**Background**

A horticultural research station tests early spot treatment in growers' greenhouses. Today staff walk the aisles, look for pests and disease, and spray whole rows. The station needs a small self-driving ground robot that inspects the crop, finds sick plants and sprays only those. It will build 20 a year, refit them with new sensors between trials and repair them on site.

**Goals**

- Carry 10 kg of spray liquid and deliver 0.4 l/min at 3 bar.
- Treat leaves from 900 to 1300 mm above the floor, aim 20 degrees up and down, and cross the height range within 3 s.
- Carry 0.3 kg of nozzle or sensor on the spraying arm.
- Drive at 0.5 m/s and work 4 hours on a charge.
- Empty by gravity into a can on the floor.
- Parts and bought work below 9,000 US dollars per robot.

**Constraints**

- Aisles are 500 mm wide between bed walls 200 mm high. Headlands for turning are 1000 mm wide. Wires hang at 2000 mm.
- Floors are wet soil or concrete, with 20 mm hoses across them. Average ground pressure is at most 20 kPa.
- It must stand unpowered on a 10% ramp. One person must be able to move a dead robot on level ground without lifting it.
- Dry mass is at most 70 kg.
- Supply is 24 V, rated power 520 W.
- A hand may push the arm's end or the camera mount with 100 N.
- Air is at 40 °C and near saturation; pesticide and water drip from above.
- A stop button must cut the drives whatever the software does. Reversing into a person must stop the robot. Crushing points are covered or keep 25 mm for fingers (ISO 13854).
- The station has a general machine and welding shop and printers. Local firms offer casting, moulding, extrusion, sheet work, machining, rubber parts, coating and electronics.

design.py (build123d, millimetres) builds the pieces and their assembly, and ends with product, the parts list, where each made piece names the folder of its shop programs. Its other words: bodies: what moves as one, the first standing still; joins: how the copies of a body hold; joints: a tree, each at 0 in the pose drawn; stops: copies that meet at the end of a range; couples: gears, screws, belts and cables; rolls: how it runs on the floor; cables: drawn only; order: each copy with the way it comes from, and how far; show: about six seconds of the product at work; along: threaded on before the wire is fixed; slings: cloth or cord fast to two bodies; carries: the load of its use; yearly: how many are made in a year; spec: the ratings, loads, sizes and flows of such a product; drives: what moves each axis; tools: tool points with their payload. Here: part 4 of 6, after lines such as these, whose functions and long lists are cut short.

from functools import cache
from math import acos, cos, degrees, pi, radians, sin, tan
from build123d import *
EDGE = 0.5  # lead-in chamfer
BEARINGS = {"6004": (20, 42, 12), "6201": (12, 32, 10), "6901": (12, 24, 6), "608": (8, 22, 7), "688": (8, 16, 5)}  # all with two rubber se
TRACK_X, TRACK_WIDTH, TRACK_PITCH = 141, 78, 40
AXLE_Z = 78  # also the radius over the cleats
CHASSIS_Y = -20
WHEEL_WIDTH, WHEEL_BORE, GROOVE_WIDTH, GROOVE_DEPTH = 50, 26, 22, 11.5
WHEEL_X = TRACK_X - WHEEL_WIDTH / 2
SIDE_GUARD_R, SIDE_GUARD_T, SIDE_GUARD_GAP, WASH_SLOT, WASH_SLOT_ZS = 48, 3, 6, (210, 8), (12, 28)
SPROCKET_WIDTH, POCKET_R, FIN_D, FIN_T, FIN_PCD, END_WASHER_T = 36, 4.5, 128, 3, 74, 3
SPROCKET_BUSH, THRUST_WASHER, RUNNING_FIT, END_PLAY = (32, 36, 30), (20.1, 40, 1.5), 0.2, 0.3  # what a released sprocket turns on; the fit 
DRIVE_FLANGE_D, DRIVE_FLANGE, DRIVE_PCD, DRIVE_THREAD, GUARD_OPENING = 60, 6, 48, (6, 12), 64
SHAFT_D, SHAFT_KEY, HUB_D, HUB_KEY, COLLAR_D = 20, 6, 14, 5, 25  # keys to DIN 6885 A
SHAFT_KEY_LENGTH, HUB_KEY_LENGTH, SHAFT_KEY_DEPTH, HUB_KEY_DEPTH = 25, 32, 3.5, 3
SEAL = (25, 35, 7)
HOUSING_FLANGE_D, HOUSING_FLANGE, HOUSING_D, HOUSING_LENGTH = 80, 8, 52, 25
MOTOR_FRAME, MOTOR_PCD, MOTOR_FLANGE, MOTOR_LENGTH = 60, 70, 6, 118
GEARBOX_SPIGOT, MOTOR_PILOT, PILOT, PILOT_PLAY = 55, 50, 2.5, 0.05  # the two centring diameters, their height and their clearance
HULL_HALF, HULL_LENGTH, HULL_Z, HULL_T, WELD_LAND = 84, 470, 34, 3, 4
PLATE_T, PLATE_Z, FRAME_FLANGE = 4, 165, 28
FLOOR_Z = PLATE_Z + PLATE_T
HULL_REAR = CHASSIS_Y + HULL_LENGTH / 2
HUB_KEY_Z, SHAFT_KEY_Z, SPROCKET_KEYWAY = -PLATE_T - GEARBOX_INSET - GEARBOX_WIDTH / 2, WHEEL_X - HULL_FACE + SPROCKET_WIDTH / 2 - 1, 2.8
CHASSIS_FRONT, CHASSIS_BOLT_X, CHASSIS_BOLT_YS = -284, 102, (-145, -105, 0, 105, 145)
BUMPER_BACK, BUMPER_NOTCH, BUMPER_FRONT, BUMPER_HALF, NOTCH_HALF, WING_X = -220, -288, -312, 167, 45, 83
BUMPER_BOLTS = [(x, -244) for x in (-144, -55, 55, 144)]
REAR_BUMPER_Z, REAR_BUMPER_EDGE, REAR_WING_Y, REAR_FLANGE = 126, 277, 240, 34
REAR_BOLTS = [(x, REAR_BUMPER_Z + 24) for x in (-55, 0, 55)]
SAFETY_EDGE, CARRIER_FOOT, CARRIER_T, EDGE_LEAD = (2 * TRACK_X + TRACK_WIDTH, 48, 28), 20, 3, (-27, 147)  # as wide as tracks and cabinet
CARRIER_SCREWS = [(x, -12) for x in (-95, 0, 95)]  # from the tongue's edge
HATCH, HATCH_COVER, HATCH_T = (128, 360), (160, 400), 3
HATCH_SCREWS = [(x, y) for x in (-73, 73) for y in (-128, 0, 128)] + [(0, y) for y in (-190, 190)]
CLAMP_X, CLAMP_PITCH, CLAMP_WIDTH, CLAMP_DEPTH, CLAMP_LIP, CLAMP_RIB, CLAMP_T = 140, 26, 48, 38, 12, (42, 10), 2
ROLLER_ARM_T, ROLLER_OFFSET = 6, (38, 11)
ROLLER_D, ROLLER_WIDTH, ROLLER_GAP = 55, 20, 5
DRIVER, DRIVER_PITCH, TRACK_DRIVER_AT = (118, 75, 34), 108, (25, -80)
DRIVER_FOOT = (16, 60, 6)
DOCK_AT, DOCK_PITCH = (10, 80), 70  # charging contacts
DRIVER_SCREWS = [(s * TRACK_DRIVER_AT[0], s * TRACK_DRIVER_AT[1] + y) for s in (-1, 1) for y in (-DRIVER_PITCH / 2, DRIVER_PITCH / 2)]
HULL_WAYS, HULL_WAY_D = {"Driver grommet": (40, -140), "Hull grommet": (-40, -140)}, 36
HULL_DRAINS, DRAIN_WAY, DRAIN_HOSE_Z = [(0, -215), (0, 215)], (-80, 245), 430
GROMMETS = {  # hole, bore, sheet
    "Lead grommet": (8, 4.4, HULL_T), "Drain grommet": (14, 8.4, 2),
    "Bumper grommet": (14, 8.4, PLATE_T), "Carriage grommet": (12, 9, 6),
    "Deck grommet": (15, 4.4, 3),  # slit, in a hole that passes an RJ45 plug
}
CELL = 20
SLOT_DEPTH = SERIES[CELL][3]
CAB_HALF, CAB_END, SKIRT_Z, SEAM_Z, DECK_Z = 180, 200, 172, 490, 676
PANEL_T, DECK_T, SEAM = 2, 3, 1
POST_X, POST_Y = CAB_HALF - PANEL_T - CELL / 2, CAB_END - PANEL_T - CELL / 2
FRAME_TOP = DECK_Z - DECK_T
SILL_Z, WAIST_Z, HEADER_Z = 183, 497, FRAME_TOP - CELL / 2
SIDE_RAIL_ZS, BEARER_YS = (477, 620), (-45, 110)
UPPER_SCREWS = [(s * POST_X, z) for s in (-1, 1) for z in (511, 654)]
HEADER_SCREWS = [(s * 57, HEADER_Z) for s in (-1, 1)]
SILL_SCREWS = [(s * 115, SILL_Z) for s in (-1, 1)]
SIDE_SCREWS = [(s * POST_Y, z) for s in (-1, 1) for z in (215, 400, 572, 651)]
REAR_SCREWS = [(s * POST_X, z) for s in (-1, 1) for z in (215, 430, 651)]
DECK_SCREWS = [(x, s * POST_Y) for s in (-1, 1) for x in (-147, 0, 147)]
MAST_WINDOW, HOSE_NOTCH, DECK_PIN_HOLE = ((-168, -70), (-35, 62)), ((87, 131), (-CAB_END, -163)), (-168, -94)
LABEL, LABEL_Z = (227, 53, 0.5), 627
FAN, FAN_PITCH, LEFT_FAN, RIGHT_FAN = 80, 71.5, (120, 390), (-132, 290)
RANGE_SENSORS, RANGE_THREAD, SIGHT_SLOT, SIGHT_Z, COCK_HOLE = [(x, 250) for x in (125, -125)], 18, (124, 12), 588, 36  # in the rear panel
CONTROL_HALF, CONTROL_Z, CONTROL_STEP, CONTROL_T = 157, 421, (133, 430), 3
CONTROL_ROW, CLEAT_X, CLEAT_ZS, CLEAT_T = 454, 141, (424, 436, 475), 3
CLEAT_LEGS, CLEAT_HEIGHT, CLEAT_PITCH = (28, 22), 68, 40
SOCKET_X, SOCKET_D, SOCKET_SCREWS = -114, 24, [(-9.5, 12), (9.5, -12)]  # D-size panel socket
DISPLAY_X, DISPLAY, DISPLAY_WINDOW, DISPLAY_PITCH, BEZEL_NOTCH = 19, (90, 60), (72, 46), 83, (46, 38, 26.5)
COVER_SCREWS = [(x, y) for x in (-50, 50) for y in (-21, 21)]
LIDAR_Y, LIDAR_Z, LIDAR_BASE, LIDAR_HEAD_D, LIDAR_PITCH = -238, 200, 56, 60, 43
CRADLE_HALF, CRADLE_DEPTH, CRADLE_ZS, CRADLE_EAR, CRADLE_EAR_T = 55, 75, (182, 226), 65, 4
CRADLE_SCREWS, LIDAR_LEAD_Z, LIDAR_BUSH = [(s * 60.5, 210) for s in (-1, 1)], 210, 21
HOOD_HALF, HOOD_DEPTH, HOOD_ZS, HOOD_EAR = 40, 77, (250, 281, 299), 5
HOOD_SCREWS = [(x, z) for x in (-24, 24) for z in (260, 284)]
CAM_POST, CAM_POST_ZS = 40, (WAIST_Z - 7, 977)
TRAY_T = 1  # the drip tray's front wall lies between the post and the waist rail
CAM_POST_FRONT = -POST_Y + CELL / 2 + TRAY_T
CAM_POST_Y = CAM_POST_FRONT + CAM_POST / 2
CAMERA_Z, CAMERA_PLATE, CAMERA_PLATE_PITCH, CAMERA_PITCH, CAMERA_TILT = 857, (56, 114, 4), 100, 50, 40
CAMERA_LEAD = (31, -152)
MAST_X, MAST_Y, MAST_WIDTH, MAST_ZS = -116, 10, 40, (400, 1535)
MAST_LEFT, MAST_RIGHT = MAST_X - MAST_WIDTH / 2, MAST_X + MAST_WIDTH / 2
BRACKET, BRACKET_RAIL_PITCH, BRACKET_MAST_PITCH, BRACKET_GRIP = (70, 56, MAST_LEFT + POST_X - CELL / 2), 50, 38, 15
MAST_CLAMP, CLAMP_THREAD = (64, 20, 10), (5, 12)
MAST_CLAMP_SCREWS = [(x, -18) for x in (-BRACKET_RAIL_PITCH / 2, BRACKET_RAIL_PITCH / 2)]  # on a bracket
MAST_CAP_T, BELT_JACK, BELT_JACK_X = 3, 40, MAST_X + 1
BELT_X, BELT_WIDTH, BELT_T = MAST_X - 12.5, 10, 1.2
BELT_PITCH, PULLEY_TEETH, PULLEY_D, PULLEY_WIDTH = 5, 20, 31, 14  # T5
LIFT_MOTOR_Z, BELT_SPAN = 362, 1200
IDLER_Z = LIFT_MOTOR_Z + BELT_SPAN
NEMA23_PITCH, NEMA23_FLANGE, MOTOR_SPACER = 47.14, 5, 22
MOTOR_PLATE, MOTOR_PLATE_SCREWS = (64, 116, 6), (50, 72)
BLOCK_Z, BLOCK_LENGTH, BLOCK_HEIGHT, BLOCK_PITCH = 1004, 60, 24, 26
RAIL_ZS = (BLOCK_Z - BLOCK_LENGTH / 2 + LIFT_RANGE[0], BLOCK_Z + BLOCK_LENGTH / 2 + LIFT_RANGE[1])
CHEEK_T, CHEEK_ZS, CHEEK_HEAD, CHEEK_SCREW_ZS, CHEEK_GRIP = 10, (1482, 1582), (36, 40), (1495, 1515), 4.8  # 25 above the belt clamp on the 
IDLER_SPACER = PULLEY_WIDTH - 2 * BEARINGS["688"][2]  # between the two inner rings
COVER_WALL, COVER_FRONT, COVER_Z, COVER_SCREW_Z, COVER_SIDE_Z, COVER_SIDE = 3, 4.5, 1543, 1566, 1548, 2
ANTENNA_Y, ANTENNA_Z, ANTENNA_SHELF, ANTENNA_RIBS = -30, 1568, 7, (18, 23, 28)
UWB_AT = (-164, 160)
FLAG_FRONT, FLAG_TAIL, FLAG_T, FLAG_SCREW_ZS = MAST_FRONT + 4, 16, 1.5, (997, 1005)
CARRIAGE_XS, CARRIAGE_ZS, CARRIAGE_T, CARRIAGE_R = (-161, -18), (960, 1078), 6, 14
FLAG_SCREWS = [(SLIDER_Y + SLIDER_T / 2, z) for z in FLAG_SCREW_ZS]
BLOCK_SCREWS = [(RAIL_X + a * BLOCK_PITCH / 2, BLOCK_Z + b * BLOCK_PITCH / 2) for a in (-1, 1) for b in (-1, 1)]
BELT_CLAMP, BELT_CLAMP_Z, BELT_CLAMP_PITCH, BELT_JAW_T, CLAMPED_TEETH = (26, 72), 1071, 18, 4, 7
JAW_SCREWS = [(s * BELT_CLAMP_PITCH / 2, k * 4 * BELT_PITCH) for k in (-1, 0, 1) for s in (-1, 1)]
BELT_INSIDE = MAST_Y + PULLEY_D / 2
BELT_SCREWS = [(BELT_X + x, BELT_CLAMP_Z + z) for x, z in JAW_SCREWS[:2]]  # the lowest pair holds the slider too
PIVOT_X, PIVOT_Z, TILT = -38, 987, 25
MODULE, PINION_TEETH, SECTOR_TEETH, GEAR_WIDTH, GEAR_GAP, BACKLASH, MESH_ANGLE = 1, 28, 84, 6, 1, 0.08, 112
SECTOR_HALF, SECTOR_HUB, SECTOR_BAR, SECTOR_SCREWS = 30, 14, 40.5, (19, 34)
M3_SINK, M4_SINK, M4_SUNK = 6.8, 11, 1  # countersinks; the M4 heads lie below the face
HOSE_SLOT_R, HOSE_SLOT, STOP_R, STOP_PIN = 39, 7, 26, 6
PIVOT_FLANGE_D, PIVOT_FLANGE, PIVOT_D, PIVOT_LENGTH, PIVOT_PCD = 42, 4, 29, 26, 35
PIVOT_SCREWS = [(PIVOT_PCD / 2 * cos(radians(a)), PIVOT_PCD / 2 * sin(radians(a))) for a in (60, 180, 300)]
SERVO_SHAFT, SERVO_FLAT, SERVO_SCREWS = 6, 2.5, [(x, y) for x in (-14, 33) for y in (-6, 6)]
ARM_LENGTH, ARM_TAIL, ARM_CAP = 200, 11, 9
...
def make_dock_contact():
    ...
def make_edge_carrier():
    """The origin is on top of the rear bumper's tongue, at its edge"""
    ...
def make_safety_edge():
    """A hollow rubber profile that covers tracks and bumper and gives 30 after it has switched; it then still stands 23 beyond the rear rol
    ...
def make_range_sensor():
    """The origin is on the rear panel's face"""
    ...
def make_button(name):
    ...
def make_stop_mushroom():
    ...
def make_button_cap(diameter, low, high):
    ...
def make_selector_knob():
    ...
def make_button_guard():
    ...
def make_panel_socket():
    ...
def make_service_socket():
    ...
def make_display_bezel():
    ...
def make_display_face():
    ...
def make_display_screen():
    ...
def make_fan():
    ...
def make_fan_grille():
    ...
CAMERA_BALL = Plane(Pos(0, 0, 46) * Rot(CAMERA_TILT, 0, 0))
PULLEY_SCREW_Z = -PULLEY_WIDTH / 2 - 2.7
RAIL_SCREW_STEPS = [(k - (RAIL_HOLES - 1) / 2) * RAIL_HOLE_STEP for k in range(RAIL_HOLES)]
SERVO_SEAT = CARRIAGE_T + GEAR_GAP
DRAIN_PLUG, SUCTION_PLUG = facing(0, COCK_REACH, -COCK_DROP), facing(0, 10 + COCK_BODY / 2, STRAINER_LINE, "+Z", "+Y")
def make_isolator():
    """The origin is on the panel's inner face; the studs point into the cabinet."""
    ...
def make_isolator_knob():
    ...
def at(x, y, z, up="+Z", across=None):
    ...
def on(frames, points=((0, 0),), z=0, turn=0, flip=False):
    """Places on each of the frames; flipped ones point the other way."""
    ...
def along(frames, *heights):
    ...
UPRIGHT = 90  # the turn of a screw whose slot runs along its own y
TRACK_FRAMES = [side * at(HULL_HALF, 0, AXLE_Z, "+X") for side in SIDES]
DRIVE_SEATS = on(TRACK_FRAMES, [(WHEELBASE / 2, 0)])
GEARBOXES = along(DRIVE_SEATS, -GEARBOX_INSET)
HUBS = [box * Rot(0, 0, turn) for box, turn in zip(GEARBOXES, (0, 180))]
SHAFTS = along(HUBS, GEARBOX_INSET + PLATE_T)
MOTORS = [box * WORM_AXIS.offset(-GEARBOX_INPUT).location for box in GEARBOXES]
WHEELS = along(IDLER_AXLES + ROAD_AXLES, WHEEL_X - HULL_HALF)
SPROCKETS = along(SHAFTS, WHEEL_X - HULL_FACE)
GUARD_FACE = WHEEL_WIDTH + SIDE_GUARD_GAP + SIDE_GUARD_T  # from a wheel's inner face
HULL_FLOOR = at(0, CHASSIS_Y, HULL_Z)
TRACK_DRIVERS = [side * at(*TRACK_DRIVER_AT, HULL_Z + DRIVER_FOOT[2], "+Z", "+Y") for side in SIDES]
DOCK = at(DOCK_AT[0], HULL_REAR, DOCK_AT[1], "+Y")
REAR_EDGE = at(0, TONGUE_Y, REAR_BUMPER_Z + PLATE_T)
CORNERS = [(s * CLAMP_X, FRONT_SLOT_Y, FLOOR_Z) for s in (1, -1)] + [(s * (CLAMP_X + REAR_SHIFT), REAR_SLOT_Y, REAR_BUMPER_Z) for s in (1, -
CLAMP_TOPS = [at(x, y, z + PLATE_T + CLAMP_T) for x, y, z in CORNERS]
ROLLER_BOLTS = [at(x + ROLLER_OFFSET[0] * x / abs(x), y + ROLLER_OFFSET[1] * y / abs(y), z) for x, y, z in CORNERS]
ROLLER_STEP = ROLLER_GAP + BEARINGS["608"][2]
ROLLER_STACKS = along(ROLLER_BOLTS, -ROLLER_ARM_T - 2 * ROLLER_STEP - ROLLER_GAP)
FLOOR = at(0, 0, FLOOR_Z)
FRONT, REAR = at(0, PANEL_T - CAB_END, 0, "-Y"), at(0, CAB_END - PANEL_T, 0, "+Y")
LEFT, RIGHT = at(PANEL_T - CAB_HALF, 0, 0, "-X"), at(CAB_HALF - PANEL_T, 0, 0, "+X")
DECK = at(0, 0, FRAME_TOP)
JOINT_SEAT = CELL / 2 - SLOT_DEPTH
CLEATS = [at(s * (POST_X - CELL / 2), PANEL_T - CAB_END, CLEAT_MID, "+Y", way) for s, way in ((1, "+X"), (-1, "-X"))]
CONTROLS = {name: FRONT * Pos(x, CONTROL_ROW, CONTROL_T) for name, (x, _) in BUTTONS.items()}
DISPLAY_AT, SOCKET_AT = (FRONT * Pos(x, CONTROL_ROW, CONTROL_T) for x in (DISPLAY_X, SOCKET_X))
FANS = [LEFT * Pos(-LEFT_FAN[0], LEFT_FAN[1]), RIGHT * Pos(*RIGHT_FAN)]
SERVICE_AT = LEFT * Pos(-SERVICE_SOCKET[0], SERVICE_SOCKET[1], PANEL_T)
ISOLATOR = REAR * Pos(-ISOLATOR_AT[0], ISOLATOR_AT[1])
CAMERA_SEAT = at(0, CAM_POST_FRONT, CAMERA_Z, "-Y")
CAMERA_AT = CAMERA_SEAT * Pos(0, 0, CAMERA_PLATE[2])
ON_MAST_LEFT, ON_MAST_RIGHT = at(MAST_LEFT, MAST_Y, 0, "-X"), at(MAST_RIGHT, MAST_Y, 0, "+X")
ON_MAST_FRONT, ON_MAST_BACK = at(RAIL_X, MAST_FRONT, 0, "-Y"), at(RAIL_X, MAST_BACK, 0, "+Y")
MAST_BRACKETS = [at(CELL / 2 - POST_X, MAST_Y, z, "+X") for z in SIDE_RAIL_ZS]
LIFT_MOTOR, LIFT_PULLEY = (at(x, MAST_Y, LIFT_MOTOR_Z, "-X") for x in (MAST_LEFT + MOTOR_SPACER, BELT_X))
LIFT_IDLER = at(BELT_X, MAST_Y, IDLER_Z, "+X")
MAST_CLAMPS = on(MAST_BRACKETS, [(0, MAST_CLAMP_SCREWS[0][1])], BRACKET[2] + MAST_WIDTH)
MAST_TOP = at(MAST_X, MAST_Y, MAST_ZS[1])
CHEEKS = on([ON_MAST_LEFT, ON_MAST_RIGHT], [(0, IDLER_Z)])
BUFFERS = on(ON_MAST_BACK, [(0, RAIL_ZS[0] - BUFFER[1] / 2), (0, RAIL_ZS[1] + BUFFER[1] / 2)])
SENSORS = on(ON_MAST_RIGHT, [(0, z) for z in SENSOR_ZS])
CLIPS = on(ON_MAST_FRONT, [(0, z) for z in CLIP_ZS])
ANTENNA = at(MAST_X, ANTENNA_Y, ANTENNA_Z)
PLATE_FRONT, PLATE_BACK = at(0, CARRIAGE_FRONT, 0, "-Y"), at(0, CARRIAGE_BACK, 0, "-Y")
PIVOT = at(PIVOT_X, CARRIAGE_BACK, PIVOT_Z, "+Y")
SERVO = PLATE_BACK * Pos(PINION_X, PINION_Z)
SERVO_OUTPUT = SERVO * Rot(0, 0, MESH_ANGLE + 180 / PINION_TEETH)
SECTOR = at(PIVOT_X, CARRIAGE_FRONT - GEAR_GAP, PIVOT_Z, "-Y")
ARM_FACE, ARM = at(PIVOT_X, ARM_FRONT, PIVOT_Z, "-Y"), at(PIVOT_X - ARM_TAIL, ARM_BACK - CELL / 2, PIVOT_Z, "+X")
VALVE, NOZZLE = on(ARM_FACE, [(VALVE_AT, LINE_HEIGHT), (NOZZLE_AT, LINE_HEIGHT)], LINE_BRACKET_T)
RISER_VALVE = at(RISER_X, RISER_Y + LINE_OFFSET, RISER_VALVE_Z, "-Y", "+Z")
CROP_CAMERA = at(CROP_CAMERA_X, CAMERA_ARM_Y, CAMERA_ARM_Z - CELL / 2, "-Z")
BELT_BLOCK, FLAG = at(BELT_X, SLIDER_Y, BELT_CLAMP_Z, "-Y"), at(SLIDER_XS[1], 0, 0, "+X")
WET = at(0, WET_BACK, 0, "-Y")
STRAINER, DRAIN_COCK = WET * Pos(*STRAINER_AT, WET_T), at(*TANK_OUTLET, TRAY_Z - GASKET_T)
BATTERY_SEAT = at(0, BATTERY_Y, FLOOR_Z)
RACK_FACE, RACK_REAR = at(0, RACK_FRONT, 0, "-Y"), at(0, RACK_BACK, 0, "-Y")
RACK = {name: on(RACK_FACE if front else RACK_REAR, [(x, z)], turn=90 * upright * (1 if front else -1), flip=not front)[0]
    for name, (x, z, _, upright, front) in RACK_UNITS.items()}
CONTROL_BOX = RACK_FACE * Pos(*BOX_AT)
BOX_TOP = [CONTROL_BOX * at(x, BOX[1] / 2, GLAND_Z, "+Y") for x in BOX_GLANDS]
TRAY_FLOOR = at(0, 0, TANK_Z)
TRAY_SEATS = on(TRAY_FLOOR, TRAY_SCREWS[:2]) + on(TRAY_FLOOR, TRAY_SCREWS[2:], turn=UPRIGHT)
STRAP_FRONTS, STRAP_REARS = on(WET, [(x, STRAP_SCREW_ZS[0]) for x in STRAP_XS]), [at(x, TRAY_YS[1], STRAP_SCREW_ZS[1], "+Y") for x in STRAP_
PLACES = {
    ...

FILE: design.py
    "Wheel bearing outer": along(WHEELS, 0, WHEEL_WIDTH - BEARINGS["6201"][2]),
    "Wheel spacer": along(WHEELS, BEARINGS["6201"][2]),
    "Wheel washer": along(WHEELS[:2], WHEEL_WIDTH),
    "Wheel screw": along(WHEELS[:2], WHEEL_WIDTH + 1.6),
    "Guard spacer": along(WHEELS[2:], WHEEL_WIDTH) + along(WHEELS[3::3], GUARD_FACE),
    "Side guard": along(TRACK_FRAMES, WHEEL_X - HULL_HALF + WHEEL_WIDTH + SIDE_GUARD_GAP),
    "Guard screw": along(WHEELS[2::3] + WHEELS[4::3], GUARD_FACE),
    "Guard bolt": along(WHEELS[3::3], GUARD_FACE + SIDE_GUARD_GAP),  # the middle one's head stands out beyond the track
    "Guard plug": along(DRIVE_SEATS, WHEEL_X - HULL_HALF + GUARD_FACE - SIDE_GUARD_T),
    "Gearbox": GEARBOXES,
    "Worm wheel": HUBS,
    "Worm": MOTORS,
    "Track motor": MOTORS,
    "Track rotor": MOTORS,
    "Motor screw": on(MOTORS, MOTOR_HOLES, -MOTOR_FLANGE, flip=True),
    "Drive shaft": SHAFTS,
    "Hub key": [shaft * at(HUB_D / 2 - HUB_KEY_DEPTH, 0, HUB_KEY_Z, "+X", "+Z") for shaft in SHAFTS],
    "Sprocket key": [shaft * at(SHAFT_D / 2 - SHAFT_KEY_DEPTH, 0, SHAFT_KEY_Z, "+X", "+Z") for shaft in SHAFTS],
    "Centring ring": DRIVE_SEATS,
    "Bearing housing": SHAFTS,  # on flange sealant, as is the seal sleeve on its shaft
    "Shaft bearing inner": along(SHAFTS, PILOT),
    "Shaft bearing outer": along(SHAFTS, PILOT),
    "Lip seal": along(SHAFTS, HOUSING_LENGTH - SEAL[2]),
    "Housing screw": on(SHAFTS, GEARBOX_HOLES, HOUSING_FLANGE),
    "Seal sleeve": along(SHAFTS, PILOT + BEARINGS["6004"][2]),
    "Thrust washer": along(SPROCKETS, -END_PLAY - THRUST_WASHER[2]),
    "Sprocket": SPROCKETS,
    "Sprocket bush": along(SPROCKETS, SPROCKET_WIDTH - EDGE - SPROCKET_BUSH[2]),
    "Drive hub": SPROCKETS,
    "Drive screw": on(SPROCKETS, DRIVE_SCREWS, SPROCKET_WIDTH + DRIVE_FLANGE),
    "Sprocket fin": along(SPROCKETS, SPROCKET_WIDTH),
    "Fin screw": on(SPROCKETS, FIN_SCREWS, SPROCKET_WIDTH + FIN_T),
    "End washer": along(SPROCKETS, SPROCKET_WIDTH + DRIVE_FLANGE),
    "Sprocket screw": along(SPROCKETS, SPROCKET_WIDTH + DRIVE_FLANGE + END_WASHER_T),  # the keys carry the torque
    "Track": [at(s * TRACK_X, CHASSIS_Y, AXLE_Z, "+X") for s in (1, -1)],
    "Hatch cover": along(HULL_FLOOR, -HATCH_T),
    "Hatch nut": on(HULL_FLOOR, DRIVER_SCREWS, -HATCH_T, flip=True),
    "Hatch screw": on(HULL_FLOOR, HATCH_SCREWS, -HATCH_T, flip=True),
    "Driver foot": on(TRACK_DRIVERS, [(x, 0) for x in both(DRIVER_PITCH)], -DRIVER_FOOT[2]),
    "Track driver": TRACK_DRIVERS,
    "Driver screw": on(TRACK_DRIVERS, [(x, 0) for x in both(DRIVER_PITCH)], EAR),
    "Dock contact": [DOCK],
    "Dock screw": on(DOCK, [(x, 0) for x in both(DOCK_PITCH)], EAR),
    "Chassis plate": [at(0, 0, PLATE_Z)],
    "Chassis screw": on(FLOOR, [(s * CHASSIS_BOLT_X, CHASSIS_Y + y) for s in (-1, 1) for y in CHASSIS_BOLT_YS]),
    "Bumper nut": on(FLOOR, BUMPER_BOLTS, -PLATE_T, flip=True),
    "Floor nut": on(FLOOR, BATTERY_SCREWS + RACK_FOOT_SCREWS, -PLATE_T, flip=True),
    **{name: on(FLOOR, [way], -PLATE_T) for name, way in HULL_WAYS.items()},
    # bumpers and guide rollers
    "Front bumper": [at(0, BUMPER_BACK, FLOOR_Z)],
    "Bumper washer": on(FLOOR, BUMPER_BOLTS, PLATE_T),
    "Bumper bolt": on(FLOOR, BUMPER_BOLTS, PLATE_T + 1.6),
    "Rear bumper": [at(0, HULL_REAR, REAR_BUMPER_Z)],
    "Bumper grommet": [at(*DRAIN_WAY, REAR_BUMPER_Z)],
    "Rear bumper screw": on(at(0, HULL_REAR + PLATE_T, 0, "+Y"), REAR_BOLTS),
    "Edge carrier": [REAR_EDGE],
    "Safety edge": [REAR_EDGE],
    "Carrier screw": on(REAR_EDGE, CARRIER_SCREWS, CARRIER_T),
    "Roller clamp": [at(x, y, z + PLATE_T + CLAMP_T, "-Z", "+X" if y < 0 else "-X") for x, y, z in CORNERS],
    "Roller arm": [at(x, y, z - ROLLER_ARM_T * (x * y > 0), "+Z" if x * y > 0 else "-Z", "+X" if x > 0 else "-X") for x, y, z in CORNERS],
    "Clamp washer": on(CLAMP_TOPS, [(x, 0) for x in both(CLAMP_PITCH)]),
    "Clamp screw": on(CLAMP_TOPS, [(x, 0) for x in both(CLAMP_PITCH)], 1.6),
    "Roller bolt": ROLLER_BOLTS,
    "Roller": along(ROLLER_STACKS, ROLLER_STEP + ROLLER_GAP / 2),
    "Roller spacer": along(ROLLER_STACKS, 0, ROLLER_STEP, 2 * ROLLER_STEP),
    "Roller bearing inner": along(ROLLER_STACKS, ROLLER_GAP, ROLLER_GAP + ROLLER_STEP),
    "Roller bearing outer": along(ROLLER_STACKS, ROLLER_GAP, ROLLER_GAP + ROLLER_STEP),
    "Roller nut": on(ROLLER_STACKS, flip=True),
    # frame
    "Left post": [at(-POST_X, -POST_Y, FLOOR_Z), at(POST_X, POST_Y, FLOOR_Z, "+Z", "-X")],
    "Right post": [at(POST_X, -POST_Y, FLOOR_Z), at(-POST_X, POST_Y, FLOOR_Z, "+Z", "-X")],
    "Post screw": on(FLOOR, [(a * POST_X, b * POST_Y) for a in (-1, 1) for b in (-1, 1)], -PLATE_T, flip=True),
    "Cross rail": [at(0, -POST_Y, SILL_Z, "+X")] + [at(0, POST_Y, z, "+X") for z in (SILL_Z, WAIST_Z, HEADER_Z)] + [at(0, y, SIDE_RAIL_ZS[0], "+X")
        for y in BEARER_YS],
    "Front rail": [at(0, -POST_Y, z, "+X", "-Y") for z in (WAIST_Z, HEADER_Z)],
    "Side rail": [at(s * POST_X, 0, z, "+Y", way) for z in SIDE_RAIL_ZS for s, way in ((-1, "-X"), (1, "+X"))],
    "Cross rail screw": [at(s * (POST_X + JOINT_SEAT), y, z, way) for s, way in ((-1, "-X"), (1, "+X")) for y in both(2 * POST_Y)
        for z in (SILL_Z, WAIST_Z, HEADER_Z)],
    "Side rail screw": [at(x, s * (POST_Y + JOINT_SEAT), z, way) for z in SIDE_RAIL_ZS for x in both(2 * POST_X) for s, way in ((-1, "-Y"), (1, "+Y"))],
    "Bearer screw": [at(s * (POST_X + JOINT_SEAT), y, SIDE_RAIL_ZS[0], way) for s, way in ((-1, "-X"), (1, "+X")) for y in BEARER_YS],
    # panels and controls
    "Upper panel": [FRONT],
    "Lower panel": [FRONT],
    "Control plate": [FRONT],
    "Left panel": [LEFT],
    "Right panel": [RIGHT],
    "Rear panel": [REAR],
    "Deck": [DECK],
    "Label": on(FRONT, [(0, LABEL_Z)], PANEL_T),
    "Panel screw": on(FRONT, UPPER_SCREWS, PANEL_T, UPRIGHT) + on(FRONT, HEADER_SCREWS + SILL_SCREWS, PANEL_T)
        + on([LEFT, RIGHT], SIDE_SCREWS, PANEL_T, UPRIGHT) + on(REAR, REAR_SCREWS, PANEL_T, UPRIGHT),
    "Deck screw": on(DECK, DECK_SCREWS, DECK_T),
    "Deck grommet": on(DECK, [CAMERA_LEAD]),
    "Notch strip": [at(middle(HOSE_NOTCH[0]), HOSE_NOTCH[1][1], FRAME_TOP + DECK_T / 2, "-Y")],
    "Panel cleat": CLEATS,
    "Cleat screw": [cleat * at(-CLEAT_T, y, CELL / 2, "-X", "+Y") for cleat in CLEATS for y in both(CLEAT_PITCH)],
    "Cleat nut": on(FRONT, [(s * CLEAT_X, z) for s in (-1, 1) for z in CLEAT_ZS], -CLEAT_T, flip=True),
    "Control plate screw": [FRONT * Pos(s * CLEAT_X, z, CONTROL_T if k else PANEL_T) for s in (-1, 1) for k, z in enumerate(CLEAT_ZS)],
    **{name: [place] for name, place in CONTROLS.items()},
    "Stop mushroom": [CONTROLS["Stop button"]],
    "Pump button cap": [CONTROLS["Pump button"]],
    "Start button cap": [CONTROLS["Start button"]],
    "Button guard": [CONTROLS["Start button"]],
    "Selector knob": [CONTROLS["Mode selector"]],
    "Small button nut": on([CONTROLS["Stop button"], CONTROLS["Start button"]], z=-CONTROL_T, flip=True),
    "Large button nut": on([CONTROLS["Pump button"], CONTROLS["Mode selector"]], z=-CONTROL_T, flip=True),
    "Panel socket": [SOCKET_AT],
    "Socket screw": on(SOCKET_AT, SOCKET_SCREWS, SOCKET_FLANGE),
    "Display bezel": [DISPLAY_AT],
    "Display face": [DISPLAY_AT],
    "Display screen": [DISPLAY_AT],
    "Display screw": on(DISPLAY_AT, [(x, 0) for x in both(DISPLAY_PITCH)], DISPLAY_SEAT),
    "Display cover": on(DISPLAY_AT, z=-CONTROL_T, turn=180, flip=True),
    "Display cover screw": on(DISPLAY_AT, COVER_SCREWS),
    "Fan": on(FANS, flip=True),
    "Fan grille": along(FANS, PANEL_T),
    "Fan screw": on(FANS, square(FAN_PITCH), PANEL_T + GRILLE_SEAT),
    "Fan nut": on(FANS, square(FAN_PITCH), -25, flip=True),
    "Service socket": [SERVICE_AT],
    "Service nut": on(SERVICE_AT, z=-PANEL_T, flip=True),
    "Isolator": [ISOLATOR],
    "Isolator knob": [ISOLATOR],
    "Isolator nut": along(ISOLATOR, PANEL_T),
    "Range sensor": on(REAR, RANGE_SENSORS, PANEL_T),
    "Range sensor nut": on(REAR, RANGE_SENSORS, flip=True),
    "Drain grommet": on(REAR, [(-DRAIN_WAY[0], DRAIN_HOSE_Z)]),
    # laser scanner, camera, positioning
    "Lidar plate": along(FRONT, -PANEL_T),
    "Lidar nut": on(FRONT, CRADLE_SCREWS, -PANEL_T, flip=True),
    "Lidar cradle": [at(0, -CAB_END, CRADLE_ZS[0])],
    "Cradle screw": on(FRONT, CRADLE_SCREWS, PANEL_T + CRADLE_EAR_T),
    "Lidar": [at(0, LIDAR_Y, LIDAR_Z)],
    "Lidar screw": on(at(0, LIDAR_Y, LIDAR_Z), square(LIDAR_PITCH), -4, flip=True),
    "Lidar hood": [at(0, PANEL_T - CAB_END, HOOD_ZS[0])],
    "Hood screw": on(FRONT, HOOD_SCREWS, -PANEL_T, flip=True),
    "Camera post": [at(0, CAM_POST_Y, CAM_POST_ZS[0])],
    "Camera post screw": [at(0, -POST_Y - JOINT_SEAT, z, "-Y", "+Z") for z in (WAIST_Z, HEADER_Z)],
    "Post shim": [at(0, CAM_POST_FRONT, HEADER_Z, "-Y")],
    "Post cap": [at(0, CAM_POST_Y, CAM_POST_ZS[1])],
    "Camera plate": [CAMERA_SEAT],
    "Camera plate screw": on(CAMERA_AT, [(0, y) for y in both(CAMERA_PLATE_PITCH)], turn=UPRIGHT),
    "Camera base": [CAMERA_AT],
    "Camera ball": [CAMERA_AT * CAMERA_BALL.location],
    "Camera window": [CAMERA_AT * CAMERA_BALL.location],
    "Camera screw": on(CAMERA_SEAT, [(0, y) for y in both(CAMERA_PITCH)], flip=True),
    "UWB tag": on(DECK, [UWB_AT]),
    "UWB antenna": on(DECK, [UWB_AT], DECK_T),
    # mast
    "Mast": [at(MAST_X, MAST_Y, MAST_ZS[0])],
    "Mast bracket": MAST_BRACKETS,
    "Bracket mast screw": on(MAST_BRACKETS, [(0, y) for y in both(BRACKET_MAST_PITCH)], BRACKET[2] - BRACKET_GRIP, UPRIGHT, True),
    "Bracket rail screw": on(MAST_BRACKETS, [(x, 0) for x in both(BRACKET_RAIL_PITCH)], BRACKET_GRIP),
    "Mast clamp": MAST_CLAMPS,
    "Mast clamp screw": on(MAST_CLAMPS, [(x, 0) for x, _ in MAST_CLAMP_SCREWS], MAST_CLAMP[2]),
    "Mast cap": [MAST_TOP],
    "Mast cap screw": on(MAST_TOP, [(x, 0) for x in both(CELL)], MAST_CAP_T),
    "Belt jack screw": [at(BELT_JACK_X, MAST_Y, MAST_ZS[1] + MAST_CAP_T + BELT_JACK)],
    "Motor plate": on(ON_MAST_LEFT, [(0, LIFT_MOTOR_Z)]),
    "Motor plate screw": on(ON_MAST_LEFT, [(0, LIFT_MOTOR_Z + z) for z in MOTOR_PLATE_SCREWS], MOTOR_PLATE[2], UPRIGHT),
    "Motor spacer": on(LIFT_MOTOR, square(NEMA23_PITCH)),
    "Lift motor": [LIFT_MOTOR],
    "Lift rotor": [LIFT_MOTOR],
    "Lift motor screw": on(LIFT_MOTOR, square(NEMA23_PITCH), -NEMA23_FLANGE, flip=True),
    "Lift pulley": [LIFT_PULLEY],
    "Pulley screw": [LIFT_PULLEY * at(3.5 + 8, 0, PULLEY_SCREW_Z, "+X")],
    "Belt": [at(BELT_X, MAST_Y, LIFT_MOTOR_Z + BELT_SPAN / 2, "+X", "+Z")],
    "Head cheek": CHEEKS,
    "Cheek screw": on(CHEEKS, [(0, z - IDLER_Z) for z in CHEEK_SCREW_ZS], CHEEK_GRIP, UPRIGHT),
    "Idler pin": [at(MAST_LEFT, MAST_Y, IDLER_Z, "+X")],
    "Idler pin screw": along(CHEEKS, CHEEK_GRIP),
    "Idler shim": [at(MAST_LEFT, MAST_Y, IDLER_Z, "+X")],
    "Idler spacer": along(LIFT_IDLER, -IDLER_SPACER / 2),
    "Lift idler": [LIFT_IDLER],
    "Idler bearing inner": along(LIFT_IDLER, -PULLEY_WIDTH / 2, PULLEY_WIDTH / 2 - BEARINGS["688"][2]),
    "Idler bearing outer": along(LIFT_IDLER, -PULLEY_WIDTH / 2, PULLEY_WIDTH / 2 - BEARINGS["688"][2]),
    "Head cover": [at(MAST_X, MAST_Y, ANTENNA_Z)],
    "Head cover screw": on(at(MAST_X, MAST_Y - CHEEK_HEAD[0] / 2, COVER_SCREW_Z, "-Y"), [(x, 0) for x in both(MAST_WIDTH + CHEEK_T)], COVER_FRONT),
    "Cover side screw": on([ON_MAST_LEFT, ON_MAST_RIGHT], [(0, COVER_SIDE_Z)], CHEEK_T + 0.3 + COVER_SIDE),
    "Antenna": [ANTENNA],
    "Antenna plug": [ANTENNA],
    "Plug boot": [ANTENNA],
    "Antenna nut": on(ANTENNA, z=-ANTENNA_SHELF, flip=True),
    "Cable clip": CLIPS,
    "Clip screw": on(CLIPS, z=3, turn=UPRIGHT),
    "Limit sensor": SENSORS,
    "Sensor plug": SENSORS,
    "Sensor screw": on(SENSORS, [(0, 8)], SENSOR_GRIP, UPRIGHT),
    "Lift rail": on(ON_MAST_BACK, [(0, middle(RAIL_ZS))]),
    "Rail screw": on(ON_MAST_BACK, [(0, middle(RAIL_ZS) + z) for z in RAIL_SCREW_STEPS], RAIL_GRIP, UPRIGHT),
    "Lift buffer": BUFFERS,
    "Buffer screw": on(BUFFERS, z=BUFFER_GRIP, turn=UPRIGHT),
    "Chain bracket": [ON_MAST_LEFT],
    "Chain bracket screw": on(ON_MAST_LEFT, [(0, z) for z in CHAIN_BRACKET_ZS], CHAIN_BRACKET_T, UPRIGHT),
    "Cable chain": [at(CHAIN_XS[0], CHAIN_YS[0], CHAIN_TOPS[0])],
    "Chain end": [at(CHAIN_XS[0], CHAIN_YS[0], CHAIN_TOPS[0])],
    "Chain mast screw": on(ON_MAST_LEFT, [(MAST_Y - CHAIN_YS[0], z) for z in CHAIN_SCREW_ZS[0]], CHAIN_BRACKET_T + CHAIN_TABS[0]),
    # carriage
    "Lift block": on(ON_MAST_BACK, [(0, BLOCK_Z)]),
    "Slider": [PLATE_FRONT],
    "Limit flag": [FLAG],
    "Flag screw": on(FLAG, FLAG_SCREWS, FLAG_T),
    "Belt block": [BELT_BLOCK],
    "Belt jaw": [at(BELT_X, BELT_INSIDE, BELT_CLAMP_Z, "-Y")],
    "Belt screw": on(PLATE_FRONT, BELT_SCREWS, flip=True),
    "Jaw screw": on(BELT_BLOCK, JAW_SCREWS[2:], flip=True),
    "Carriage plate": on(PLATE_BACK, [(PIVOT_X, PIVOT_Z)]),
    "Block screw": on(PLATE_BACK, BLOCK_SCREWS, flip=True),
    "Chain carriage screw": on(PLATE_BACK, [(CHAIN_XS[1], z) for z in CHAIN_SCREW_ZS[1]], flip=True),
    "Carriage grommet": on(PLATE_FRONT, [CHAIN_LEAD_WAY], flip=True),
    "Camera stand": on(PLATE_FRONT, [(middle(CAMERA_ARM_SCREWS), CAMERA_ARM_Z)]),
    "Camera arm": [at(CAMERA_ARM_X, CAMERA_ARM_Y, CAMERA_ARM_Z, "+X")],
    "Camera arm screw": on(PLATE_BACK, [(x, CAMERA_ARM_Z) for x in CAMERA_ARM_SCREWS], flip=True),
    "Crop camera": [CROP_CAMERA],
    "Crop lens": [CROP_CAMERA],
    "Servo": [SERVO],
    "Servo screw": on(SERVO, SERVO_SCREWS, -SERVO_EAR, flip=True),
    "Servo output": [SERVO_OUTPUT],
    "Pinion": along(SERVO_OUTPUT, SERVO_SEAT),
    "Pinion washer": along(SERVO_OUTPUT, SERVO_SEAT + GEAR_WIDTH),
    "Pinion screw": along(SERVO_OUTPUT, SERVO_SEAT + GEAR_WIDTH + 1.5),
    "Pivot housing": [PIVOT],

    "Pivot housing screw": on(PLATE_BACK, moved(PIVOT_SCREWS, PIVOT_X, PIVOT_Z), -PIVOT_FLANGE, flip=True),
    "Pivot bearing inner": along(PIVOT, 0, PIVOT_LENGTH - BEARINGS["6901"][2]),
    "Pivot bearing outer": along(PIVOT, 0, PIVOT_LENGTH - BEARINGS["6901"][2]),
    # spray arm
    "Pivot shaft": on(SECTOR, turn=MESH_ANGLE, flip=True),
    "Pivot head screw": on(SECTOR * Rot(0, 0, MESH_ANGLE), PIVOT_HEAD_SCREWS, GEAR_WIDTH),
    "Pivot washer": along(PIVOT, PIVOT_LENGTH + 0.1),
    "Pivot screw": along(PIVOT, PIVOT_LENGTH + 1.3),
    "Sector": on(SECTOR, turn=MESH_ANGLE),
    "Stop pin": on(SECTOR, [polar(STOP_R, MESH_ANGLE)], -GEAR_WIDTH),
    "Sector screw": on(SECTOR, [(r, 0) for r in SECTOR_SCREWS], M4_SUNK, flip=True),
    "Spray arm": [ARM],
    "Arm cap": on(ARM, flip=True) + along(ARM, ARM_LENGTH),
    "Valve bracket": on(ARM_FACE, [(VALVE_AT, 0)]),
    "Nozzle bracket": on(ARM_FACE, [(NOZZLE_AT, 0)]),
    "Line bracket screw": on(ARM_FACE, [(VALVE_AT + x, 0) for x in both(VALVE_BRACKET - 14)] + [(NOZZLE_AT, 0)], LINE_BRACKET_T),
    "Flow valve": [VALVE, RISER_VALVE],
    "Valve knob": [VALVE, RISER_VALVE],
    "Nozzle body": [NOZZLE],
    "Nozzle tip": [NOZZLE],
    "Fitting screw": on([VALVE, NOZZLE], z=-LINE_BRACKET_T, flip=True),
    # tank bay
    "Drip tray": [at(0, 0, TRAY_Z)],
    "Seal washer": TRAY_SEATS,
    "Tray screw": along(TRAY_SEATS, SEAL_WASHER_T),
    "Tray drain": on(TRAY_FLOOR, [TRAY_DRAIN]),
    "Drain nut": on(TRAY_FLOOR, [TRAY_DRAIN], -TRAY_T, 90, True),
    "End pad": [at(middle(STRAP_XS), WET_BACK, TANK_PAD_Z, "+Y"), at(middle(STRAP_XS), TRAY_YS[1] - TRAY_T, TANK_PAD_Z, "-Y")],
    "Left pad": [at(TRAY_XS[0] + TRAY_T, middle(TANK_YS), TANK_PAD_Z, "+X")],
    "Right pad": [at(TRAY_XS[1] - TRAY_T, middle(TANK_YS), TANK_PAD_Z, "-X")],
    "Tray nut": on(STRAP_REARS, z=-TRAY_T, flip=True),
    "Tray stud": on(TRAY_FLOOR, WET_STUDS, -TRAY_T),
    "Tank": [at(middle(TANK_XS), middle(TANK_YS), TANK_Z)],
    "Tank strap": [at(x, 0, TANK_Z + TANK_HEIGHT + STRAP_T, "-Z") for x in STRAP_XS],
    "Strap nut": on(STRAP_FRONTS, z=-STRAP_T, flip=True),
    "Strap front screw": along(STRAP_FRONTS, WET_T),
    "Tank strap screw": along(STRAP_REARS, STRAP_T),
    "Tank cap": [at(*TANK_NECK, DECK_Z)],
    "Cap gland": [at(*TANK_NECK, DECK_Z)],
    "Mast pan": [at(0, 0, PAN_Z)],
    "Pan gasket": [at(0, 0, PAN_Z + PAN_HEIGHT)],
    "Mast seal": [at(0, 0, PAN_Z + PLINTH_HEIGHT)],
    "Outlet washer": [DRAIN_COCK],
    "Outlet gasket": along(DRAIN_COCK, -OUTLET_END - GASKET_T),
    "Drain cock": [DRAIN_COCK],
    "Drain plug": [DRAIN_COCK * DRAIN_PLUG.location],
    "Wet plate": [WET],
    "Wet plate nut": on(TRAY_FLOOR, WET_STUDS, WET_T),
    "Level sensor": on(WET, [LEVEL_AT], flip=True),
    "Strainer": [STRAINER],
    "Suction plug": [STRAINER * SUCTION_PLUG.location],
    **{name: on(WET, [(x, z)], WET_T, turn) for name, (x, z, turn) in WET_UNITS.items()},
    "Wet unit nut": on(WET, WET_UNIT_SCREWS, flip=True),
    "Wet unit screw": on(WET, WET_UNIT_SCREWS, WET_T + WET_EAR),
    "Pump": on(WET, [PUMP_AT], WET_T),
    "Pump nut": on(WET, moved(PUMP_FEET, *PUMP_AT), flip=True),
    "Pump screw": on(WET, moved(PUMP_FEET, *PUMP_AT), WET_T + PUMP_FOOT),
    # equipment bay
    "Battery tray": [BATTERY_SEAT],
    "Battery tray screw": on(FLOOR, BATTERY_SCREWS, BATTERY_SHEET),
    "Battery": along(BATTERY_SEAT, BATTERY_SHEET),
    "Terminal boot": on(BATTERY_SEAT, BATTERY_POSTS, BATTERY_TOP),
    "Battery pad": along(BATTERY_SEAT, BATTERY_TOP),
    "Battery strap": on(BATTERY_SEAT, z=BATTERY_TOP + BATTERY_PAD + BATTERY_SHEET, flip=True),
    "Battery screw": [at(0, POST_Y, SILL_Z + CELL / 2 + BATTERY_SHEET)],
    "Equipment plate": [at(0, RACK_FRONT, FLOOR_Z, "+Y")],
    "Window strip": [at(middle(RACK_WINDOW[0]), RACK_BACK - RACK_T / 2, z, way) for z, way in zip(RACK_WINDOW[1], ("+Z", "-Z"))],
    "Rack top screw": on(RACK_FACE, [(x, SIDE_RAIL_ZS[0]) for x in RACK_TOP_SCREWS]),
    "Rack foot screw": on(FLOOR, RACK_FOOT_SCREWS, RACK_T),
    "DIN rail": on(RACK_FACE, [(0, DIN_Z)]),
    "DIN rail screw": on(RACK_FACE, [(x, DIN_Z) for x in DIN_SCREWS], 1),
    **{name: on(RACK_FACE, [(x, DIN_Z)]) for name, (x, _, _) in DIN_UNITS.items()},
    "Fuse terminal": on(RACK_FACE, [(x, DIN_Z) for branch, x in FUSE_XS.items() if "feed" not in branch]),
    "Feed terminal": on(RACK_FACE, [(x, DIN_Z) for branch, x in FUSE_XS.items() if "feed" in branch]),
    **{name: on(RACK_FACE, [(FUSE_XS[branches[0]], DIN_Z + BRIDGE_AT)], 0.6 * TERMINAL[2]) for name, branches in BRIDGES.items()},
    **{name: [place] for name, place in RACK.items()},
    "Rack unit screw": [place * Pos(x, 0, EAR) for name, place in RACK.items() for x in both(RACK_UNITS[name][2])],
    "Control box": [CONTROL_BOX],
    "Gland": BOX_TOP,
    "Gland nut": on(BOX_TOP, z=-BOX_T, flip=True),
    "Standoff": on(CONTROL_BOX, moved(BOARD_HOLES, 0, BOARD_SHIFT), BOX_T),
    "Controller board": on(CONTROL_BOX, [(0, BOARD_SHIFT)], BOX_T + STANDOFF),
    "Board screw": on(CONTROL_BOX, [(x, y + BOARD_SHIFT) for x, y in BOARD_HOLES if x], BOARD_TOP),
    "Lid post": on(CONTROL_BOX, LID_HOLES, BOARD_TOP),
    "Control box lid": on(CONTROL_BOX, z=BOARD_TOP + LID_POST + BOX_T, flip=True),
    "Lid screw": on(CONTROL_BOX, LID_HOLES, BOARD_TOP + LID_POST + BOX_T),
}

# Under each of these lies a slot nut, by the thickness that the screw passes before the profile's face.
SLOT_NUTS = {
    "Slot nut M4": {
        "Panel screw": PANEL_T, "Deck screw": DECK_T, "Cleat screw": CLEAT_T, "Tray screw": TRAY_T + SEAL_WASHER_T, "Rack top screw": RACK_T,
        "Rail screw": RAIL_GRIP, "Buffer screw": BUFFER_GRIP, "Sensor screw": SENSOR_GRIP, "Clip screw": 3, "Chain bracket screw": CHAIN_BRACKET_T,
        "Camera arm screw": CARRIAGE_T + CAMERA_STAND, "Crop camera": 0, "Sector screw": GEAR_WIDTH - M4_SUNK, "Line bracket screw": LINE_BRACKET_T,
    },
    "Slot nut M5": {"Bracket mast screw": BRACKET_GRIP, "Bracket rail screw": BRACKET_GRIP, "Motor plate screw": MOTOR_PLATE[2], "Cheek screw": CHEEK_GRIP,
        "Battery screw": BATTERY_SHEET},
    "Post nut": {"Camera post screw": CELL - SLOT_DEPTH + TRAY_T, "Camera plate screw": CAMERA_PLATE[2]},
}
PLACES.update({nut: [place for screw, grip in screws.items() for place in along(PLACES[screw], -grip)] for nut, screws in SLOT_NUTS.items()})

# Stainless A2-70. Those in metal that have no lock washer or locknut are set with medium thread locker, except jack screws and idler bolts.
SCREWS = {
    ("ISO4762", 8, 20): ["Axle bolt"],
    ("ISO4017", 8, 30): ["Idler bolt"],
    ("ISO4762", 8, 35): ["Jack screw"],
    ("SEMS", 8, 20): ["Sprocket screw"],
    ("ISO7380", 8, 45): ["Roller bolt"],
    ("ISO4762", 6, 14): ["Bumper bolt"],
    ("ISO4762", 6, 30): ["Housing screw"],
    ("ISO7380", 6, 12): ["Wheel screw", "Rear bumper screw"],
    ("ISO7380", 6, 14): ["Clamp screw"],
    ("ISO7380", 6, 20): ["Guard screw"],
    ("ISO4762", 6, 25): ["Guard bolt"],
    ("SEMS", 6, 16): ["Drive screw"],
    ("ISO4762", 5, 10): ["Cheek screw"],
    ("ISO4762", 5, 12): ["Idler pin screw"],
    ("ISO4762", 5, 20): ["Bracket mast screw", "Bracket rail screw"],
    ("ISO4762", 5, 25): ["Cross rail screw", "Side rail screw", "Bearer screw", "Camera post screw"],
    ("ISO4762", 5, 35): ["Lift motor screw"],
    ("ISO4762", 5, 60): ["Mast clamp screw"],
    ("ISO4026", 5, BELT_JACK): ["Belt jack screw"],
    ("ISO7380", 5, 8): ["Battery tray screw"],
    ("ISO7380", 5, 10): ["Pivot screw", "Mast cap screw"],
    ("ISO7380", 5, 12): ["Post screw", "Camera plate screw", "Rack foot screw"],
    ("SEMS", 5, 8): ["Battery screw"],
    ("SEMS", 5, 12): ["Motor plate screw", "Fin screw"],
    ("ISO4762", 4, 8): ["Chassis screw"],
    ("ISO4762", 4, 10): ["Camera screw"],
    ("ISO4762", 4, 12): ["Motor screw", "Rail screw", "Buffer screw"],
    ("ISO4762", 4, 20): ["Block screw"],
    ("ISO4762", 4, 22): ["Jaw screw"],
    ("ISO4762", 4, 30): ["Belt screw"],
    ("ISO4762", 4, 70): ["Camera arm screw"],
    ("ISO7380", 4, 5): ["DIN rail screw", "Tank strap screw"],
    ("ISO7380", 4, 6): ["Chain mast screw", "Strap front screw"],
    ("ISO7380", 4, 8): ["Deck screw", "Cleat screw", "Control plate screw", "Tray screw", "Rack unit screw", "Clip screw", "Chain bracket screw", "Wet unit screw",
        "Hatch screw", "Carrier screw"],
    ("ISO7380", 4, 10): ["Sensor screw", "Dock screw", "Chain carriage screw"],
    ("ISO7380", 4, 12): ["Head cover screw"],
    ("ISO7380", 4, 14): ["Pump screw"],
    ("ISO7380", 4, 16): ["Driver screw"],
    ("ISO7380", 4, 35): ["Fan screw"],
    ("SEMS", 4, 8): ["Panel screw", "Line bracket screw"],
    ("SEMS", 4, 10): ["Rack top screw"],
    ("ISO10642", 4, 10): ["Sector screw"],
    ("ISO7380", 3, 6): ["Socket screw", "Fitting screw", "Board screw", "Lid screw", "Flag screw"],
    ("ISO7380", 3, 8): ["Lidar screw", "Servo screw", "Pinion screw", "Display screw", "Cover side screw"],
    ("ISO7380", 3, 10): ["Cradle screw"],
    ("ISO4762", 3, 10): ["Pivot housing screw"],
    ("ISO10642", 3, 12): ["Pivot head screw"],
    ("ISO4026", 3, 8): ["Pulley screw"],
    ("TAPPING", 2.9, 9.5): ["Hood screw", "Display cover screw"],
}
SCREW = {name: size for size, names in SCREWS.items() for name in names}

if __name__ == "__main__":
    assembly = Compound(children=[
        *[place * make_hull() for place in PLACES["Hull"]],  # Hull
        *[place * make_track_frame() for place in PLACES["Track frame"]],  # Track frame
        *[place * make_clinch_nut(4) for place in PLACES["Hull nut M4"]],  # Hull nut M4
        *[place * make_clinch_nut(6) for place in PLACES["Hull nut M6"]],  # Hull nut M6
        *[place * make_grommet(*GROMMETS["Lead grommet"]) for place in PLACES["Lead grommet"]],  # Lead grommet
        *[place * make_axle() for place in PLACES["Axle"]],  # Axle
        *[place * make_washer(8.4, 16, 1.6) for place in PLACES["Axle washer"]],  # Axle washer
        *[place * make_screw(*SCREW["Axle bolt"]) for place in PLACES["Axle bolt"]],  # Axle bolt
        *[place * make_tension_block() for place in PLACES["Tension block"]],  # Tension block
        *[place * make_screw(*SCREW["Idler bolt"]) for place in PLACES["Idler bolt"]],  # Idler bolt
        *[place * make_washer(8.4, 16, 1.6) for place in PLACES["Jack washer"]],  # Jack washer
        *[place * make_screw(*SCREW["Jack screw"]) for place in PLACES["Jack screw"]],  # Jack screw
        *[place * make_idler() for place in PLACES["Idler"]],  # Idler
        *[place * make_road_wheel() for place in PLACES["Road wheel"]],  # Road wheel
        *[place * make_inner_ring("6201") for place in PLACES["Wheel bearing inner"]],  # Wheel bearing inner
        *[place * make_outer_ring("6201") for place in PLACES["Wheel bearing outer"]],  # Wheel bearing outer
        *[place * make_wheel_spacer() for place in PLACES["Wheel spacer"]],  # Wheel spacer
        *[place * make_washer(6.4, 18, 1.6) for place in PLACES["Wheel washer"]],  # Wheel washer
        *[place * make_screw(*SCREW["Wheel screw"]) for place in PLACES["Wheel screw"]],  # Wheel screw
        *[place * make_guard_spacer() for place in PLACES["Guard spacer"]],  # Guard spacer
        *[place * make_side_guard() for place in PLACES["Side guard"]],  # Side guard
        *[place * make_screw(*SCREW["Guard screw"]) for place in PLACES["Guard screw"]],  # Guard screw
        *[place * make_screw(*SCREW["Guard bolt"]) for place in PLACES["Guard bolt"]],  # Guard bolt
        *[place * make_guard_plug() for place in PLACES["Guard plug"]],  # Guard plug
        *[place * make_gearbox() for place in PLACES["Gearbox"]],  # Gearbox
        *[place * make_worm_wheel() for place in PLACES["Worm wheel"]],  # Worm wheel
        *[place * make_worm() for place in PLACES["Worm"]],  # Worm
        *[place * make_track_motor() for place in PLACES["Track motor"]],  # Track motor
        *[place * make_track_rotor() for place in PLACES["Track rotor"]],  # Track rotor
        *[place * make_screw(*SCREW["Motor screw"]) for place in PLACES["Motor screw"]],  # Motor screw
        *[place * make_drive_shaft() for place in PLACES["Drive shaft"]],  # Drive shaft
        *[place * make_key(HUB_KEY, HUB_KEY_LENGTH) for place in PLACES["Hub key"]],  # Hub key
        *[place * make_key(SHAFT_KEY, SHAFT_KEY_LENGTH) for place in PLACES["Sprocket key"]],  # Sprocket key
        *[place * make_centring_ring() for place in PLACES["Centring ring"]],  # Centring ring
        *[place * make_bearing_housing() for place in PLACES["Bearing housing"]],  # Bearing housing
        *[place * make_inner_ring("6004") for place in PLACES["Shaft bearing inner"]],  # Shaft bearing inner
        *[place * make_outer_ring("6004") for place in PLACES["Shaft bearing outer"]],  # Shaft bearing outer
        *[place * make_lip_seal() for place in PLACES["Lip seal"]],  # Lip seal
        *[place * make_screw(*SCREW["Housing screw"]) for place in PLACES["Housing screw"]],  # Housing screw
        *[place * make_seal_sleeve() for place in PLACES["Seal sleeve"]],  # Seal sleeve
        *[place * make_washer(*THRUST_WASHER) for place in PLACES["Thrust washer"]],  # Thrust washer
        *[place * make_sprocket() for place in PLACES["Sprocket"]],  # Sprocket
        *[place * make_washer(*SPROCKET_BUSH) for place in PLACES["Sprocket bush"]],  # Sprocket bush
        *[place * make_drive_hub() for place in PLACES["Drive hub"]],  # Drive hub
        *[place * make_screw(*SCREW["Drive screw"]) for place in PLACES["Drive screw"]],  # Drive screw
        *[place * make_sprocket_fin() for place in PLACES["Sprocket fin"]],  # Sprocket fin
        *[place * make_screw(*SCREW["Fin screw"]) for place in PLACES["Fin screw"]],  # Fin screw
        *[place * make_washer(9, 28, END_WASHER_T) for place in PLACES["End washer"]],  # End washer
        *[place * make_screw(*SCREW["Sprocket screw"]) for place in PLACES["Sprocket screw"]],  # Sprocket screw
        *[place * make_track() for place in PLACES["Track"]],  # Track
        *[place * make_hatch_cover() for place in PLACES["Hatch cover"]],  # Hatch cover
        *[place * make_clinch_nut(4) for place in PLACES["Hatch nut"]],  # Hatch nut
        *[place * make_screw(*SCREW["Hatch screw"]) for place in PLACES["Hatch screw"]],  # Hatch screw
        *[place * make_driver_foot() for place in PLACES["Driver foot"]],  # Driver foot
        *[place * make_driver() for place in PLACES["Track driver"]],  # Track driver
        *[place * make_screw(*SCREW["Driver screw"]) for place in PLACES["Driver screw"]],  # Driver screw
        *[place * make_dock_contact() for place in PLACES["Dock contact"]],  # Dock contact
        *[place * make_screw(*SCREW["Dock screw"]) for place in PLACES["Dock screw"]],  # Dock screw
        *[place * make_chassis_plate() for place in PLACES["Chassis plate"]],  # Chassis plate
        *[place * make_screw(*SCREW["Chassis screw"]) for place in PLACES["Chassis screw"]],  # Chassis screw
        *[place * make_clinch_nut(6) for place in PLACES["Bumper nut"]],  # Bumper nut
        *[place * make_clinch_nut(5) for place in PLACES["Floor nut"]],  # Floor nut
        *[place * make_membrane_grommet("Hull grommet") for place in PLACES["Hull grommet"]],  # Hull grommet
        *[place * make_membrane_grommet("Driver grommet") for place in PLACES["Driver grommet"]],  # Driver grommet
        *[place * make_front_bumper() for place in PLACES["Front bumper"]],  # Front bumper
        *[place * make_washer(6.4, 12, 1.6) for place in PLACES["Bumper washer"]],  # Bumper washer
        *[place * make_screw(*SCREW["Bumper bolt"]) for place in PLACES["Bumper bolt"]],  # Bumper bolt
        *[place * make_rear_bumper() for place in PLACES["Rear bumper"]],  # Rear bumper
        *[place * make_grommet(*GROMMETS["Bumper grommet"]) for place in PLACES["Bumper grommet"]],  # Bumper grommet
        *[place * make_screw(*SCREW["Rear bumper screw"]) for place in PLACES["Rear bumper screw"]],  # Rear bumper screw
        *[place * make_edge_carrier() for place in PLACES["Edge carrier"]],  # Edge carrier
        *[place * make_safety_edge() for place in PLACES["Safety edge"]],  # Safety edge
        *[place * make_screw(*SCREW["Carrier screw"]) for place in PLACES["Carrier screw"]],  # Carrier screw
        *[place * make_roller_clamp() for place in PLACES["Roller clamp"]],  # Roller clamp
        *[place * make_roller_arm() for place in PLACES["Roller arm"]],  # Roller arm
        *[place * make_washer(6.4, 18, 1.6) for place in PLACES["Clamp washer"]],  # Clamp washer
        *[place * make_screw(*SCREW["Clamp screw"]) for place in PLACES["Clamp screw"]],  # Clamp screw
        *[place * make_screw(*SCREW["Roller bolt"]) for place in PLACES["Roller bolt"]],  # Roller bolt
        *[place * make_roller() for place in PLACES["Roller"]],  # Roller
        *[place * make_roller_spacer() for place in PLACES["Roller spacer"]],  # Roller spacer
        *[place * make_inner_ring("608") for place in PLACES["Roller bearing inner"]],  # Roller bearing inner
        *[place * make_outer_ring("608") for place in PLACES["Roller bearing outer"]],  # Roller bearing outer
        *[place * make_nut(8, 13, 6.8, 2.4) for place in PLACES["Roller nut"]],  # Roller nut
        *[place * make_left_post() for place in PLACES["Left post"]],  # Left post
        *[place * make_right_post() for place in PLACES["Right post"]],  # Right post
        *[place * make_screw(*SCREW["Post screw"]) for place in PLACES["Post screw"]],  # Post screw
        *[place * make_cross_rail() for place in PLACES["Cross rail"]],  # Cross rail
        *[place * make_front_rail() for place in PLACES["Front rail"]],  # Front rail
        *[place * make_side_rail() for place in PLACES["Side rail"]],  # Side rail
        *[place * make_screw(*SCREW["Cross rail screw"]) for place in PLACES["Cross rail screw"]],  # Cross rail screw
        *[place * make_screw(*SCREW["Side rail screw"]) for place in PLACES["Side rail screw"]],  # Side rail screw
        *[place * make_screw(*SCREW["Bearer screw"]) for place in PLACES["Bearer screw"]],  # Bearer screw
        *[place * make_upper_panel() for place in PLACES["Upper panel"]],  # Upper panel
        *[place * make_lower_panel() for place in PLACES["Lower panel"]],  # Lower panel
        *[place * make_control_plate() for place in PLACES["Control plate"]],  # Control plate
        *[place * make_left_panel() for place in PLACES["Left panel"]],  # Left panel
        *[place * make_right_panel() for place in PLACES["Right panel"]],  # Right panel
        *[place * make_rear_panel() for place in PLACES["Rear panel"]],  # Rear panel
        *[place * make_deck() for place in PLACES["Deck"]],  # Deck
        *[place * make_label() for place in PLACES["Label"]],  # Label
        *[place * make_screw(*SCREW["Panel screw"]) for place in PLACES["Panel screw"]],  # Panel screw
        *[place * make_screw(*SCREW["Deck screw"]) for place in PLACES["Deck screw"]],  # Deck screw
        *[place * make_grommet(*GROMMETS["Deck grommet"]) for place in PLACES["Deck grommet"]],  # Deck grommet
        *[place * make_grommet_strip(extent(HOSE_NOTCH[0]) - 1, DECK_T) for place in PLACES["Notch strip"]],  # Notch strip
        *[place * make_panel_cleat() for place in PLACES["Panel cleat"]],  # Panel cleat
        *[place * make_screw(*SCREW["Cleat screw"]) for place in PLACES["Cleat screw"]],  # Cleat screw
        *[place * make_clinch_nut(4) for place in PLACES["Cleat nut"]],  # Cleat nut
        *[place * make_screw(*SCREW["Control plate screw"]) for place in PLACES["Control plate screw"]],  # Control plate screw
        *[place * make_button("Stop button") for place in PLACES["Stop button"]],  # Stop button
        *[place * make_button("Pump button") for place in PLACES["Pump button"]],  # Pump button
        *[place * make_button("Start button") for place in PLACES["Start button"]],  # Start button
        *[place * make_button("Mode selector") for place in PLACES["Mode selector"]],  # Mode selector
        *[place * make_stop_mushroom() for place in PLACES["Stop mushroom"]],  # Stop mushroom
        *[place * make_button_cap(21, 10, 13) for place in PLACES["Pump button cap"]],  # Pump button cap
        *[place * make_button_cap(11, 4, 5.5) for place in PLACES["Start button cap"]],  # Start button cap
        *[place * make_button_guard() for place in PLACES["Button guard"]],  # Button guard
        *[place * make_selector_knob() for place in PLACES["Selector knob"]],  # Selector knob
        *[place * make_nut(16, NUT_FLATS[16], NUT_T) for place in PLACES["Small button nut"]],  # Small button nut
        *[place * make_nut(22, NUT_FLATS[22], NUT_T) for place in PLACES["Large button nut"]],  # Large button nut
        *[place * make_panel_socket() for place in PLACES["Panel socket"]],  # Panel socket
        *[place * make_screw(*SCREW["Socket screw"]) for place in PLACES["Socket screw"]],  # Socket screw
        *[place * make_display_bezel() for place in PLACES["Display bezel"]],  # Display bezel
        *[place * make_display_face() for place in PLACES["Display face"]],  # Display face
        *[place * make_display_screen() for place in PLACES["Display screen"]],  # Display screen
        *[place * make_screw(*SCREW["Display screw"]) for place in PLACES["Display screw"]],  # Display screw
        *[place * make_display_cover() for place in PLACES["Display cover"]],  # Display cover

        *[place * make_screw(*SCREW["Display cover screw"]) for place in PLACES["Display cover screw"]],  # Display cover screw
        *[place * make_fan() for place in PLACES["Fan"]],  # Fan
        *[place * make_fan_grille() for place in PLACES["Fan grille"]],  # Fan grille
        *[place * make_screw(*SCREW["Fan screw"]) for place in PLACES["Fan screw"]],  # Fan screw
        *[place * make_nut(4, 7, 3.2) for place in PLACES["Fan nut"]],  # Fan nut
        *[place * make_service_socket() for place in PLACES["Service socket"]],  # Service socket
        *[place * make_nut(12, 18, 6) for place in PLACES["Service nut"]],  # Service nut
        *[place * make_isolator() for place in PLACES["Isolator"]],  # Isolator
        *[place * make_isolator_knob() for place in PLACES["Isolator knob"]],  # Isolator knob
        *[place * make_nut(22, NUT_FLATS[22], NUT_T) for place in PLACES["Isolator nut"]],  # Isolator nut
        *[place * make_range_sensor() for place in PLACES["Range sensor"]],  # Range sensor
        *[place * make_nut(RANGE_THREAD, 24, 4) for place in PLACES["Range sensor nut"]],  # Range sensor nut
        *[place * make_grommet(*GROMMETS["Drain grommet"]) for place in PLACES["Drain grommet"]],  # Drain grommet
        *[place * make_lidar_plate() for place in PLACES["Lidar plate"]],  # Lidar plate
        *[place * make_clinch_nut(3) for place in PLACES["Lidar nut"]],  # Lidar nut
        *[place * make_lidar_cradle() for place in PLACES["Lidar cradle"]],  # Lidar cradle
